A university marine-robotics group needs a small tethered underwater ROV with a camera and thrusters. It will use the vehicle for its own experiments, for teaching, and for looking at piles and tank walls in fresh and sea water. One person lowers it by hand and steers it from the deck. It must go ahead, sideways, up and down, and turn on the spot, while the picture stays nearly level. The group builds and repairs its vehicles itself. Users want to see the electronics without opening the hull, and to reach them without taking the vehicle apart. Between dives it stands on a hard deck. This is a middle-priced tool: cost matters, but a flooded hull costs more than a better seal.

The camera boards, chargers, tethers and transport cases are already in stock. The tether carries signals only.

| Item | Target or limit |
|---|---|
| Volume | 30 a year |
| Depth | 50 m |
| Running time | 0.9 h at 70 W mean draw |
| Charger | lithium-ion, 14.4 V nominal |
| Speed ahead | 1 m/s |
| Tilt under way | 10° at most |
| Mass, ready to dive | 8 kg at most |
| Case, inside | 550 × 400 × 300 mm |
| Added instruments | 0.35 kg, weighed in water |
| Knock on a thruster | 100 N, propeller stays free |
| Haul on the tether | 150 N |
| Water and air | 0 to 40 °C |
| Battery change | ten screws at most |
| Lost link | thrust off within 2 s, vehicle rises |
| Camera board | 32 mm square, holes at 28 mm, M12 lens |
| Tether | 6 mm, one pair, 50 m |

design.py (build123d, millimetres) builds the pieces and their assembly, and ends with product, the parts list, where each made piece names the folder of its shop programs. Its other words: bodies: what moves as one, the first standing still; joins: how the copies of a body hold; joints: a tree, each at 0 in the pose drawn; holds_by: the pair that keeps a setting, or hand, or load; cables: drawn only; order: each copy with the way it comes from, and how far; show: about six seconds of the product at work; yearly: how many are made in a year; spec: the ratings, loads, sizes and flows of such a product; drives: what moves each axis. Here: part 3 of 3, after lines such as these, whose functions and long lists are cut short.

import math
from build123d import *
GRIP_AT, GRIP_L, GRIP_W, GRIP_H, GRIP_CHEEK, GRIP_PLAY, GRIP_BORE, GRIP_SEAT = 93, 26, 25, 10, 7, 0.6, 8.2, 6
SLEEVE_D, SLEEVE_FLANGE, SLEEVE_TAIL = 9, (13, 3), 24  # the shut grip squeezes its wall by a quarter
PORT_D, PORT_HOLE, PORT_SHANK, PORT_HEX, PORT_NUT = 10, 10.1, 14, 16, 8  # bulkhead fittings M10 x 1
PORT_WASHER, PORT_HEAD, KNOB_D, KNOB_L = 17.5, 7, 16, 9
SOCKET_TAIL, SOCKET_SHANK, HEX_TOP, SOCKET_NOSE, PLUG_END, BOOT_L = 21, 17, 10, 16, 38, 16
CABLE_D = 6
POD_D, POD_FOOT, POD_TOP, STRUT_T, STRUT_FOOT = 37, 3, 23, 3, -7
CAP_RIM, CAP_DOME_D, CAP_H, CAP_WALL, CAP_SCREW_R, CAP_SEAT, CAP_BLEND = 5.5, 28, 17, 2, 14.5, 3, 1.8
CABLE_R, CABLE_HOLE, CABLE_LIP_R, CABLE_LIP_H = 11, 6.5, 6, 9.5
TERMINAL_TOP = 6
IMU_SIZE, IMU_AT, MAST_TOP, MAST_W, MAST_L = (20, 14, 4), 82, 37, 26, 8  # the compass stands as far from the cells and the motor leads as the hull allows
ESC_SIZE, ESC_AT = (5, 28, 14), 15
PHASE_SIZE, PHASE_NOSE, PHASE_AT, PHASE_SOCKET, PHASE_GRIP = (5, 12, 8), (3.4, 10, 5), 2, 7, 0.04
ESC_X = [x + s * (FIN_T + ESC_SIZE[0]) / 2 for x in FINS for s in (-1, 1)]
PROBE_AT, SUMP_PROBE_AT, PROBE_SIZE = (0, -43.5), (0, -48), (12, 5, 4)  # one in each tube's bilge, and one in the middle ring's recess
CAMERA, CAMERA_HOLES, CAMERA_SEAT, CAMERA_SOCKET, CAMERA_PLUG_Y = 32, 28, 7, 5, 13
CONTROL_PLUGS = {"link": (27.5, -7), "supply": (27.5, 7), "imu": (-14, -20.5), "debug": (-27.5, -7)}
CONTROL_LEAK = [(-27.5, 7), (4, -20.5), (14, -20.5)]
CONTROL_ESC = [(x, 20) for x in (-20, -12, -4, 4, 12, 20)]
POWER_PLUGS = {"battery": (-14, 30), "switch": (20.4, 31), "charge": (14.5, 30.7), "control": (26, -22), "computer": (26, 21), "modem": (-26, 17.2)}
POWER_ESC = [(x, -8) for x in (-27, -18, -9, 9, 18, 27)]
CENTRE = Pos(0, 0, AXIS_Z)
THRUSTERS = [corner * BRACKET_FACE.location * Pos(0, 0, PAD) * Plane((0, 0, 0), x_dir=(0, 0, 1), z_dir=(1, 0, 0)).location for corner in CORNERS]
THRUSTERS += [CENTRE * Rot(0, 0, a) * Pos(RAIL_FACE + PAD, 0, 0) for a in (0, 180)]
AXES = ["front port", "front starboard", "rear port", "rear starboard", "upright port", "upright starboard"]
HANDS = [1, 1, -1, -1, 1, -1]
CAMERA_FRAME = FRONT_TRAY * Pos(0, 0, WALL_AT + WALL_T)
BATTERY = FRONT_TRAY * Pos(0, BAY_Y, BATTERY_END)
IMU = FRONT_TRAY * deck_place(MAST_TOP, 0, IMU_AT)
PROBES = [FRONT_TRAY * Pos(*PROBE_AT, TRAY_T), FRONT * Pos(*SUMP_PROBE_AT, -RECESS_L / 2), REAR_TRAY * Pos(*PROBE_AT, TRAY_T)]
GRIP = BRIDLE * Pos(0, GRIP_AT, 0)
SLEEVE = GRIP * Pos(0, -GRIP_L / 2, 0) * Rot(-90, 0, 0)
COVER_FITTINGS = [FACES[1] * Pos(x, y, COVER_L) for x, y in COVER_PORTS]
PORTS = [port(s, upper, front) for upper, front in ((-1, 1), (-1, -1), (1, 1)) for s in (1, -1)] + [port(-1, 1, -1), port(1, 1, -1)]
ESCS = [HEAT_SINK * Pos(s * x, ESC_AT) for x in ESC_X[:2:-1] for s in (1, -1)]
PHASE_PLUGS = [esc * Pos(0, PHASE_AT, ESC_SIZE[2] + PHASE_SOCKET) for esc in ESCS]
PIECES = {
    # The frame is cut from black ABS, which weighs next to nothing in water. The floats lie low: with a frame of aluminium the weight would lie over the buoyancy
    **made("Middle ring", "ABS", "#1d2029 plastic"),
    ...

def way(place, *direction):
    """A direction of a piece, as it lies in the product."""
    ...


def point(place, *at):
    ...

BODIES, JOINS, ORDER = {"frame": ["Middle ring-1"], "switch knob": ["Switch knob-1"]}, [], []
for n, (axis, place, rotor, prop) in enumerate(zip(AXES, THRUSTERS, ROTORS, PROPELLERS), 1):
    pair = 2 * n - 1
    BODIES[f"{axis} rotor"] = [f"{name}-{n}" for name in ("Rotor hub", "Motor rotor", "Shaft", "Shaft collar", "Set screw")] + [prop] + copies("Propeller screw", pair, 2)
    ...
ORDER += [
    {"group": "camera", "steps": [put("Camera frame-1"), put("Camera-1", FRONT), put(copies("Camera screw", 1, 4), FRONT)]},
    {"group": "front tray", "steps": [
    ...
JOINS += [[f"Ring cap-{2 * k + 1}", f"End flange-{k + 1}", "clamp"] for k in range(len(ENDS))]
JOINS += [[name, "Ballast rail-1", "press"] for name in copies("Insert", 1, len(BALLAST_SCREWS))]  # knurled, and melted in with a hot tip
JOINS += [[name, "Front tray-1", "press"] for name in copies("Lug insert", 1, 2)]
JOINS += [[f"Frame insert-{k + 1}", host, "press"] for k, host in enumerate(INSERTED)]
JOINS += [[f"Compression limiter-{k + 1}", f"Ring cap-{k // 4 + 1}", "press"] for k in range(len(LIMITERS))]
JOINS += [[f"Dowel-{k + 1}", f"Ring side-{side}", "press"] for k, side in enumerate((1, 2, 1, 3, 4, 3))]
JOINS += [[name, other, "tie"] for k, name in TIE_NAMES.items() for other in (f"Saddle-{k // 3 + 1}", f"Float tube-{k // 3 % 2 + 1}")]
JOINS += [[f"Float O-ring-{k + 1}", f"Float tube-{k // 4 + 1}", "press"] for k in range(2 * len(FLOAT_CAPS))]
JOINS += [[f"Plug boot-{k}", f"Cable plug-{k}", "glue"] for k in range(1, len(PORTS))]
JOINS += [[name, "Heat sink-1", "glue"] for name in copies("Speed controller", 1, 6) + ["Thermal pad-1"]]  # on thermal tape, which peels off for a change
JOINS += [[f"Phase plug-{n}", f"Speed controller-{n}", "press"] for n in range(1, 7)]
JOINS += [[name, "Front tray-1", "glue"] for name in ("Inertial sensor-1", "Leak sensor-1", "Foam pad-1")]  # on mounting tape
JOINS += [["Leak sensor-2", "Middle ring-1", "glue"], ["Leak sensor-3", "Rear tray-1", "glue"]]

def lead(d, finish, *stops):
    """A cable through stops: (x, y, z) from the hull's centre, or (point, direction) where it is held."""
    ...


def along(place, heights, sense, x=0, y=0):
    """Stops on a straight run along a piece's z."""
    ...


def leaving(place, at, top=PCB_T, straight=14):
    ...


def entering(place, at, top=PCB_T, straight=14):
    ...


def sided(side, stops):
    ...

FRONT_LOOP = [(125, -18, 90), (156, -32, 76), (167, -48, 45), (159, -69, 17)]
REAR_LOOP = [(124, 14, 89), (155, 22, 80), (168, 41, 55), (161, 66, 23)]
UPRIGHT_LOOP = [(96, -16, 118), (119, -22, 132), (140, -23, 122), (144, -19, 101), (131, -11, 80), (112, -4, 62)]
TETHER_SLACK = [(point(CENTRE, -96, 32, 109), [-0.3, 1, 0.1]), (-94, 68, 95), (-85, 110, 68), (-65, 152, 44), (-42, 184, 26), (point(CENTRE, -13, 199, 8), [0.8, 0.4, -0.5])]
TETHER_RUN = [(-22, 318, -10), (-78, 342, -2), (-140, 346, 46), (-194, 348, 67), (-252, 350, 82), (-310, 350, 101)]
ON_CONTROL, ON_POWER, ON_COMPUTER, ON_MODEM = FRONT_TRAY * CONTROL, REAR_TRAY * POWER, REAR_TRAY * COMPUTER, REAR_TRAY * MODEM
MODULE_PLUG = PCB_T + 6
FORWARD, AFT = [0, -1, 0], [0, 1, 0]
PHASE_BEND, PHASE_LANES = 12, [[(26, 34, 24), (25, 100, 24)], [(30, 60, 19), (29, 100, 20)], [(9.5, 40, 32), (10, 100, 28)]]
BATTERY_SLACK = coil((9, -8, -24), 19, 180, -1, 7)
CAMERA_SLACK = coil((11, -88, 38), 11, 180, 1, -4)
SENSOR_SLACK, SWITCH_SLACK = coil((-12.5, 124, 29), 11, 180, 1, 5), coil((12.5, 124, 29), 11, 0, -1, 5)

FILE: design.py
# Rails and what they feed
#   14.4 V (12 to 16.8), 25 A at most, from the battery's protection board: 12 AWG lead and XT60 to the power board, shunt, 30 A fuse, main switch transistors.
#     Six XT30 outlets, each behind a 10 A fuse, 18 AWG, to a 20 A speed controller that limits its motor to 8 A and cuts off when it stalls.
#     Its three phases go through an MR30 plug, a hull socket (15 A) and a 3 x 0.75 mm2 cable to a motor (5.5 A, 8 A peak). Each cable is potted into its motor base, which takes its pull.
#     The control board reads volts and amperes. It keeps all six under 25 A, reckons the cells' heating and eases the thrust before they reach 60 C,
#     and takes the current's field, 0.5 uT an ampere, out of the compass.
#   5 V, 3 A, from the converter on the power board: computer (0.4 A) with the camera on its USB (0.2 A), tether modem (0.2 A), control board (0.05 A).
#   3.3 V, 0.1 A, from the control board's regulator: its controller, inertial sensor (I2C) and three leak probes. The depth sensor is on the computer's I2C.
#   The control board gives each speed controller its pulse and talks to the computer by UART; the modem carries Ethernet over the tether's pair.
#   Stop: on deck, the sealed main switch opens the main transistors' gate circuit, which lies wholly inside the hull, and cuts every drive;
#     in the water, the pulses go to neutral 1 s after the link is lost, and the vehicle floats up.
#   Charge: 16.8 V, 1.5 A, by the socket under the blanking plug, through a diode that leaves its poles dead, and a 2 A fuse. The relief valve guards the hull.
#   The motors are sensorless and have no brakes. Water cools their windings and lubricates their bushes, so they run only when submerged, and are rinsed after the sea.
CABLES = []
for k, (socket_place, thruster, esc_place, plug_place) in enumerate(zip(PORTS, THRUSTERS, ESCS, PHASE_PLUGS)):
    s, x = 1 - 2 * (k % 2), esc_place.position.X
    column = ESC_X.index(round(x, 1))
    outlet, lane = POWER_ESC[column], 2 * column - 5
    loop = (FRONT_LOOP, REAR_LOOP, UPRIGHT_LOOP)[k // 2]
    CABLES += [
        lead(CABLE_D, "black rubber", *along(socket_place, (PLUG_END, PLUG_END + BOOT_L), 1), *sided(s, loop), *along(thruster, (POD_TOP + CAP_H - 4, TERMINAL_TOP), -1, -CABLE_R)),
        lead(3, "blue plastic", *along(socket_place, [-SOCKET_TAIL], -1), (point(Pos(0, PHASE_BEND, 0) * socket_place, 0, 0, -SOCKET_TAIL - PHASE_BEND), AFT),
             *sided(s, PHASE_LANES[k // 2]), (point(CENTRE, x, 143, 22), AFT), *entering(plug_place, (0, 0), PHASE_SIZE[2], 3)),
        lead(3, "red plastic", *leaving(esc_place, (0, -11.5), ESC_SIZE[2], 12), (point(CENTRE, x, 130, 15.6), FORWARD), (point(CENTRE, outlet[0], 63, 15.6), FORWARD),
             *entering(ON_POWER, outlet, straight=15)),
        lead(1.6, "white plastic", *leaving(esc_place, (0, -7), ESC_SIZE[2], 19), (point(CENTRE, x, 138, 19), FORWARD), (point(CENTRE, lane, 90, 20), FORWARD), (point(CENTRE, lane, -10, 20), FORWARD),
             (point(CENTRE, CONTROL_ESC[column][0], -55, 31.5), FORWARD), *entering(ON_CONTROL, CONTROL_ESC[column], straight=8)),
    ]
CABLES += [
    # Tether: a twisted pair in an aramid braid, slack from the plug to the grip, which takes all its pull. It runs on for 50 m to the pilot's station
    lead(CABLE_D, "black rubber", *along(PORTS[6], (PLUG_END, PLUG_END + BOOT_L), 1), *TETHER_SLACK, *along(SLEEVE, (-SLEEVE_FLANGE[1], GRIP_L + SLEEVE_TAIL), 1),
         *TETHER_RUN, (point(CENTRE, -352, 350, 119), [-1, 0, 0.4])),
    lead(5, "red plastic", (point(BATTERY, -10, -9, 0), AFT), *BATTERY_SLACK, (-11, 18, -3), (-13, 42, 19), (point(CENTRE, -14, 71, 25), AFT), *entering(ON_POWER, POWER_PLUGS["battery"], straight=17)),
    lead(2, "yellow plastic", *along(PORTS[7], [-SOCKET_TAIL], -1), (14, 26, 27), (14, 74, 22), *entering(ON_POWER, POWER_PLUGS["charge"])),
    lead(2, "yellow plastic", *along(COVER_FITTINGS[2], [-PORT_SHANK], -1), (17, 145, 27), *SWITCH_SLACK, (22, 102, 31), *entering(ON_POWER, POWER_PLUGS["switch"], straight=26)),
    lead(3, "green plastic", *along(PORTS[6], [-SOCKET_TAIL], -1), (-14, 30, 28), (-22, 86, 24), *entering(ON_MODEM, (0, 14), MODULE_PLUG, 10)),
    lead(2, "red plastic", *leaving(ON_POWER, POWER_PLUGS["computer"]), (29, 96, 12), *entering(ON_COMPUTER, (-16, 7), MODULE_PLUG, 8)),
    lead(2, "red plastic", *leaving(ON_POWER, POWER_PLUGS["modem"]), (-29, 98, 12), *entering(ON_MODEM, (10, 2), MODULE_PLUG, 8)),
    lead(2, "blue plastic", *leaving(ON_MODEM, (-6, 4), MODULE_PLUG + 1, 5), (-8, 116, 9), *entering(ON_COMPUTER, (16, 0), MODULE_PLUG, 6)),
    lead(2, "white plastic", *along(COVER_FITTINGS[0], [-PORT_SHANK], -1), (-17, 145, 27), *SENSOR_SLACK, (-14, 110, 32), *entering(ON_COMPUTER, (16, 7), MODULE_PLUG, 22)),
    lead(3, "black plastic", *leaving(ON_COMPUTER, (9, 15), MODULE_PLUG, 16), (3, 84, 31), (0, 0, 33), (0, -52, 36), *CAMERA_SLACK, (0, -108, 22),
         *along(CAMERA_FRAME, [-4, CAMERA_SEAT - CAMERA_SOCKET], 1, 0, CAMERA_PLUG_Y)),
    lead(2.5, "white plastic", *leaving(ON_COMPUTER, (-5, 15), MODULE_PLUG, 14), (10, 78, 27), (5, 20, 26), (5, -30, 28), (16, -64, 35), (24, -81, 33), *entering(ON_CONTROL, CONTROL_PLUGS["link"], straight=7)),
    lead(2, "yellow plastic", *leaving(ON_POWER, POWER_PLUGS["control"], straight=7), (23, 28, 7), (17, 4, 14), (14, -30, 23), (21, -55, 31), (25, -68, 31), *entering(ON_CONTROL, CONTROL_PLUGS["supply"], straight=7)),
    lead(2, "white plastic", (point(IMU, -6, IMU_SIZE[1] / 2, IMU_SIZE[2] / 2), AFT), (-10, -110, 37), *entering(ON_CONTROL, CONTROL_PLUGS["imu"], straight=10)),
    lead(1.2, "yellow plastic", *along(PROBES[0], [PROBE_SIZE[2]], 1), (-8, -67, -43), (-26, -71, -35), (-37, -73, -17), (-38, -74, 6), (-37, -75, 22), (-32, -75, 28), *entering(ON_CONTROL, CONTROL_LEAK[0], straight=7)),
    lead(1.2, "yellow plastic", *along(PROBES[1], [PROBE_SIZE[2]], 1), (-14, 6, -44), (-34, 0, -18), (-28, -6, 8), (-12, -34, 24), (-8, -62, 31), (-2, -94, 31), *entering(ON_CONTROL, CONTROL_LEAK[1], straight=7)),
    lead(1.2, "yellow plastic", *along(PROBES[2], [PROBE_SIZE[2]], 1), (point(CENTRE, 0, 65, -36), [0, 0, 1]), (point(CENTRE, 0, 57, -28), FORWARD), (point(CENTRE, 0, 44, -28), FORWARD),
         (20, 14, -32), (36, 2, -14), (28, -8, 8), (9, -34, 23), (8, -62, 31), (11, -94, 30), *entering(ON_CONTROL, CONTROL_LEAK[2], straight=7)),
]


def thrust(*turns):
    """Turns of each propeller, counted positive where it pulls away from its motor cap: ahead at the bow, astern at the stern, down amidships."""
    return {axis: -360 * n * hand for axis, n, hand in zip(AXES, turns, HANDS)}

product = {
    "name": "Underwater ROV with six thrusters",
    "yearly": 30,
    "pieces": PIECES,
    "bodies": BODIES,
    "joins": JOINS,
    "joints": [{"name": axis, "type": "hinge", "on": "frame", "moves": f"{axis} rotor", "at": point(p, 0, 0, 0), "axis": way(p, 0, 0, 1)} for axis, p in zip(AXES, THRUSTERS)]
    + [{"name": "main switch", "type": "hinge", "on": "frame", "moves": "switch knob", "at": point(COVER_FITTINGS[2], 0, 0, PORT_HEAD), "axis": AFT, "range": [0, 180],
        "holds_by": ["Switch knob-1", "Main switch-1"]}],
    # Direct drive, 27 mN m an ampere; the motor gives its rated torque up to 3000 rpm on 12 V.
    # At rest in water a propeller gives 14 N for 0.15 N m (1950 rpm, 5.5 A) and 20 N for 0.22 N m (2350 rpm, 8 A)
    "drives": [{"joint": axis, "by": [f"Motor stator-{n}", f"Motor rotor-{n}"], "rated": 0.15, "peak": 0.22, "speed": 18000, "brake": False} for n, axis in enumerate(AXES, 1)],
    "cables": CABLES,
    "order": ORDER,
    "show": [
        {"move": thrust(0, 0, 0, 0, 3, 3), "seconds": 1.5},  # dive
        {"move": thrust(4, 4, -4, -4, 5, 5), "seconds": 2, "steady": True},  # ahead, holding depth
        {"move": thrust(7, 1, -7, -1, 6, 6), "seconds": 1.5},  # turn
        {"move": thrust(8, 2, -8, -2, 3, 3), "seconds": 1.5},  # rise
    ],
    # As drawn, with its cables, it floats level in fresh water with 40 g to spare; its weight hangs 7.7 under its buoyancy and rights it with up to 0.52 N m.
    # For the sea two plates go on each end stack (8.7 under, 0.6 N m); a payload on the keel takes the place of one or two keel plates, 0.2 kg each in water.
    # The tether pulls on the thrust line, 0.25 m behind the centre, and so holds the nose up: at 1 m/s its 9 N of drag keep the hull's 0.35 N m to 7 degrees of pitch.
    # No thruster steers pitch, so the control board ramps the speed at 0.3 m/s2 and turns with a fifth of the rated thrust: 0.1 N m, or 11 degrees
    "spec": {"grams": 6800, "volts": 14.4, "watts": 70, "run_hours": 0.9, "depth_m": 50, "ip": 68, "use": "wet, outdoor", "celsius": [0, 40], "rpm": 2350,
             "loads": [{"on": "Duct-1", "newtons": 100, "way": [0, 0, 1]}, {"on": "Duct-5", "newtons": 100, "way": AFT},  # knocks
                       {"on": "Tow bridle-1", "newtons": 150, "way": AFT, "at": point(GRIP, 0, -GRIP_L / 2, -GRIP_BORE / 2 - 1)}]},  # hauled in by the tether
}
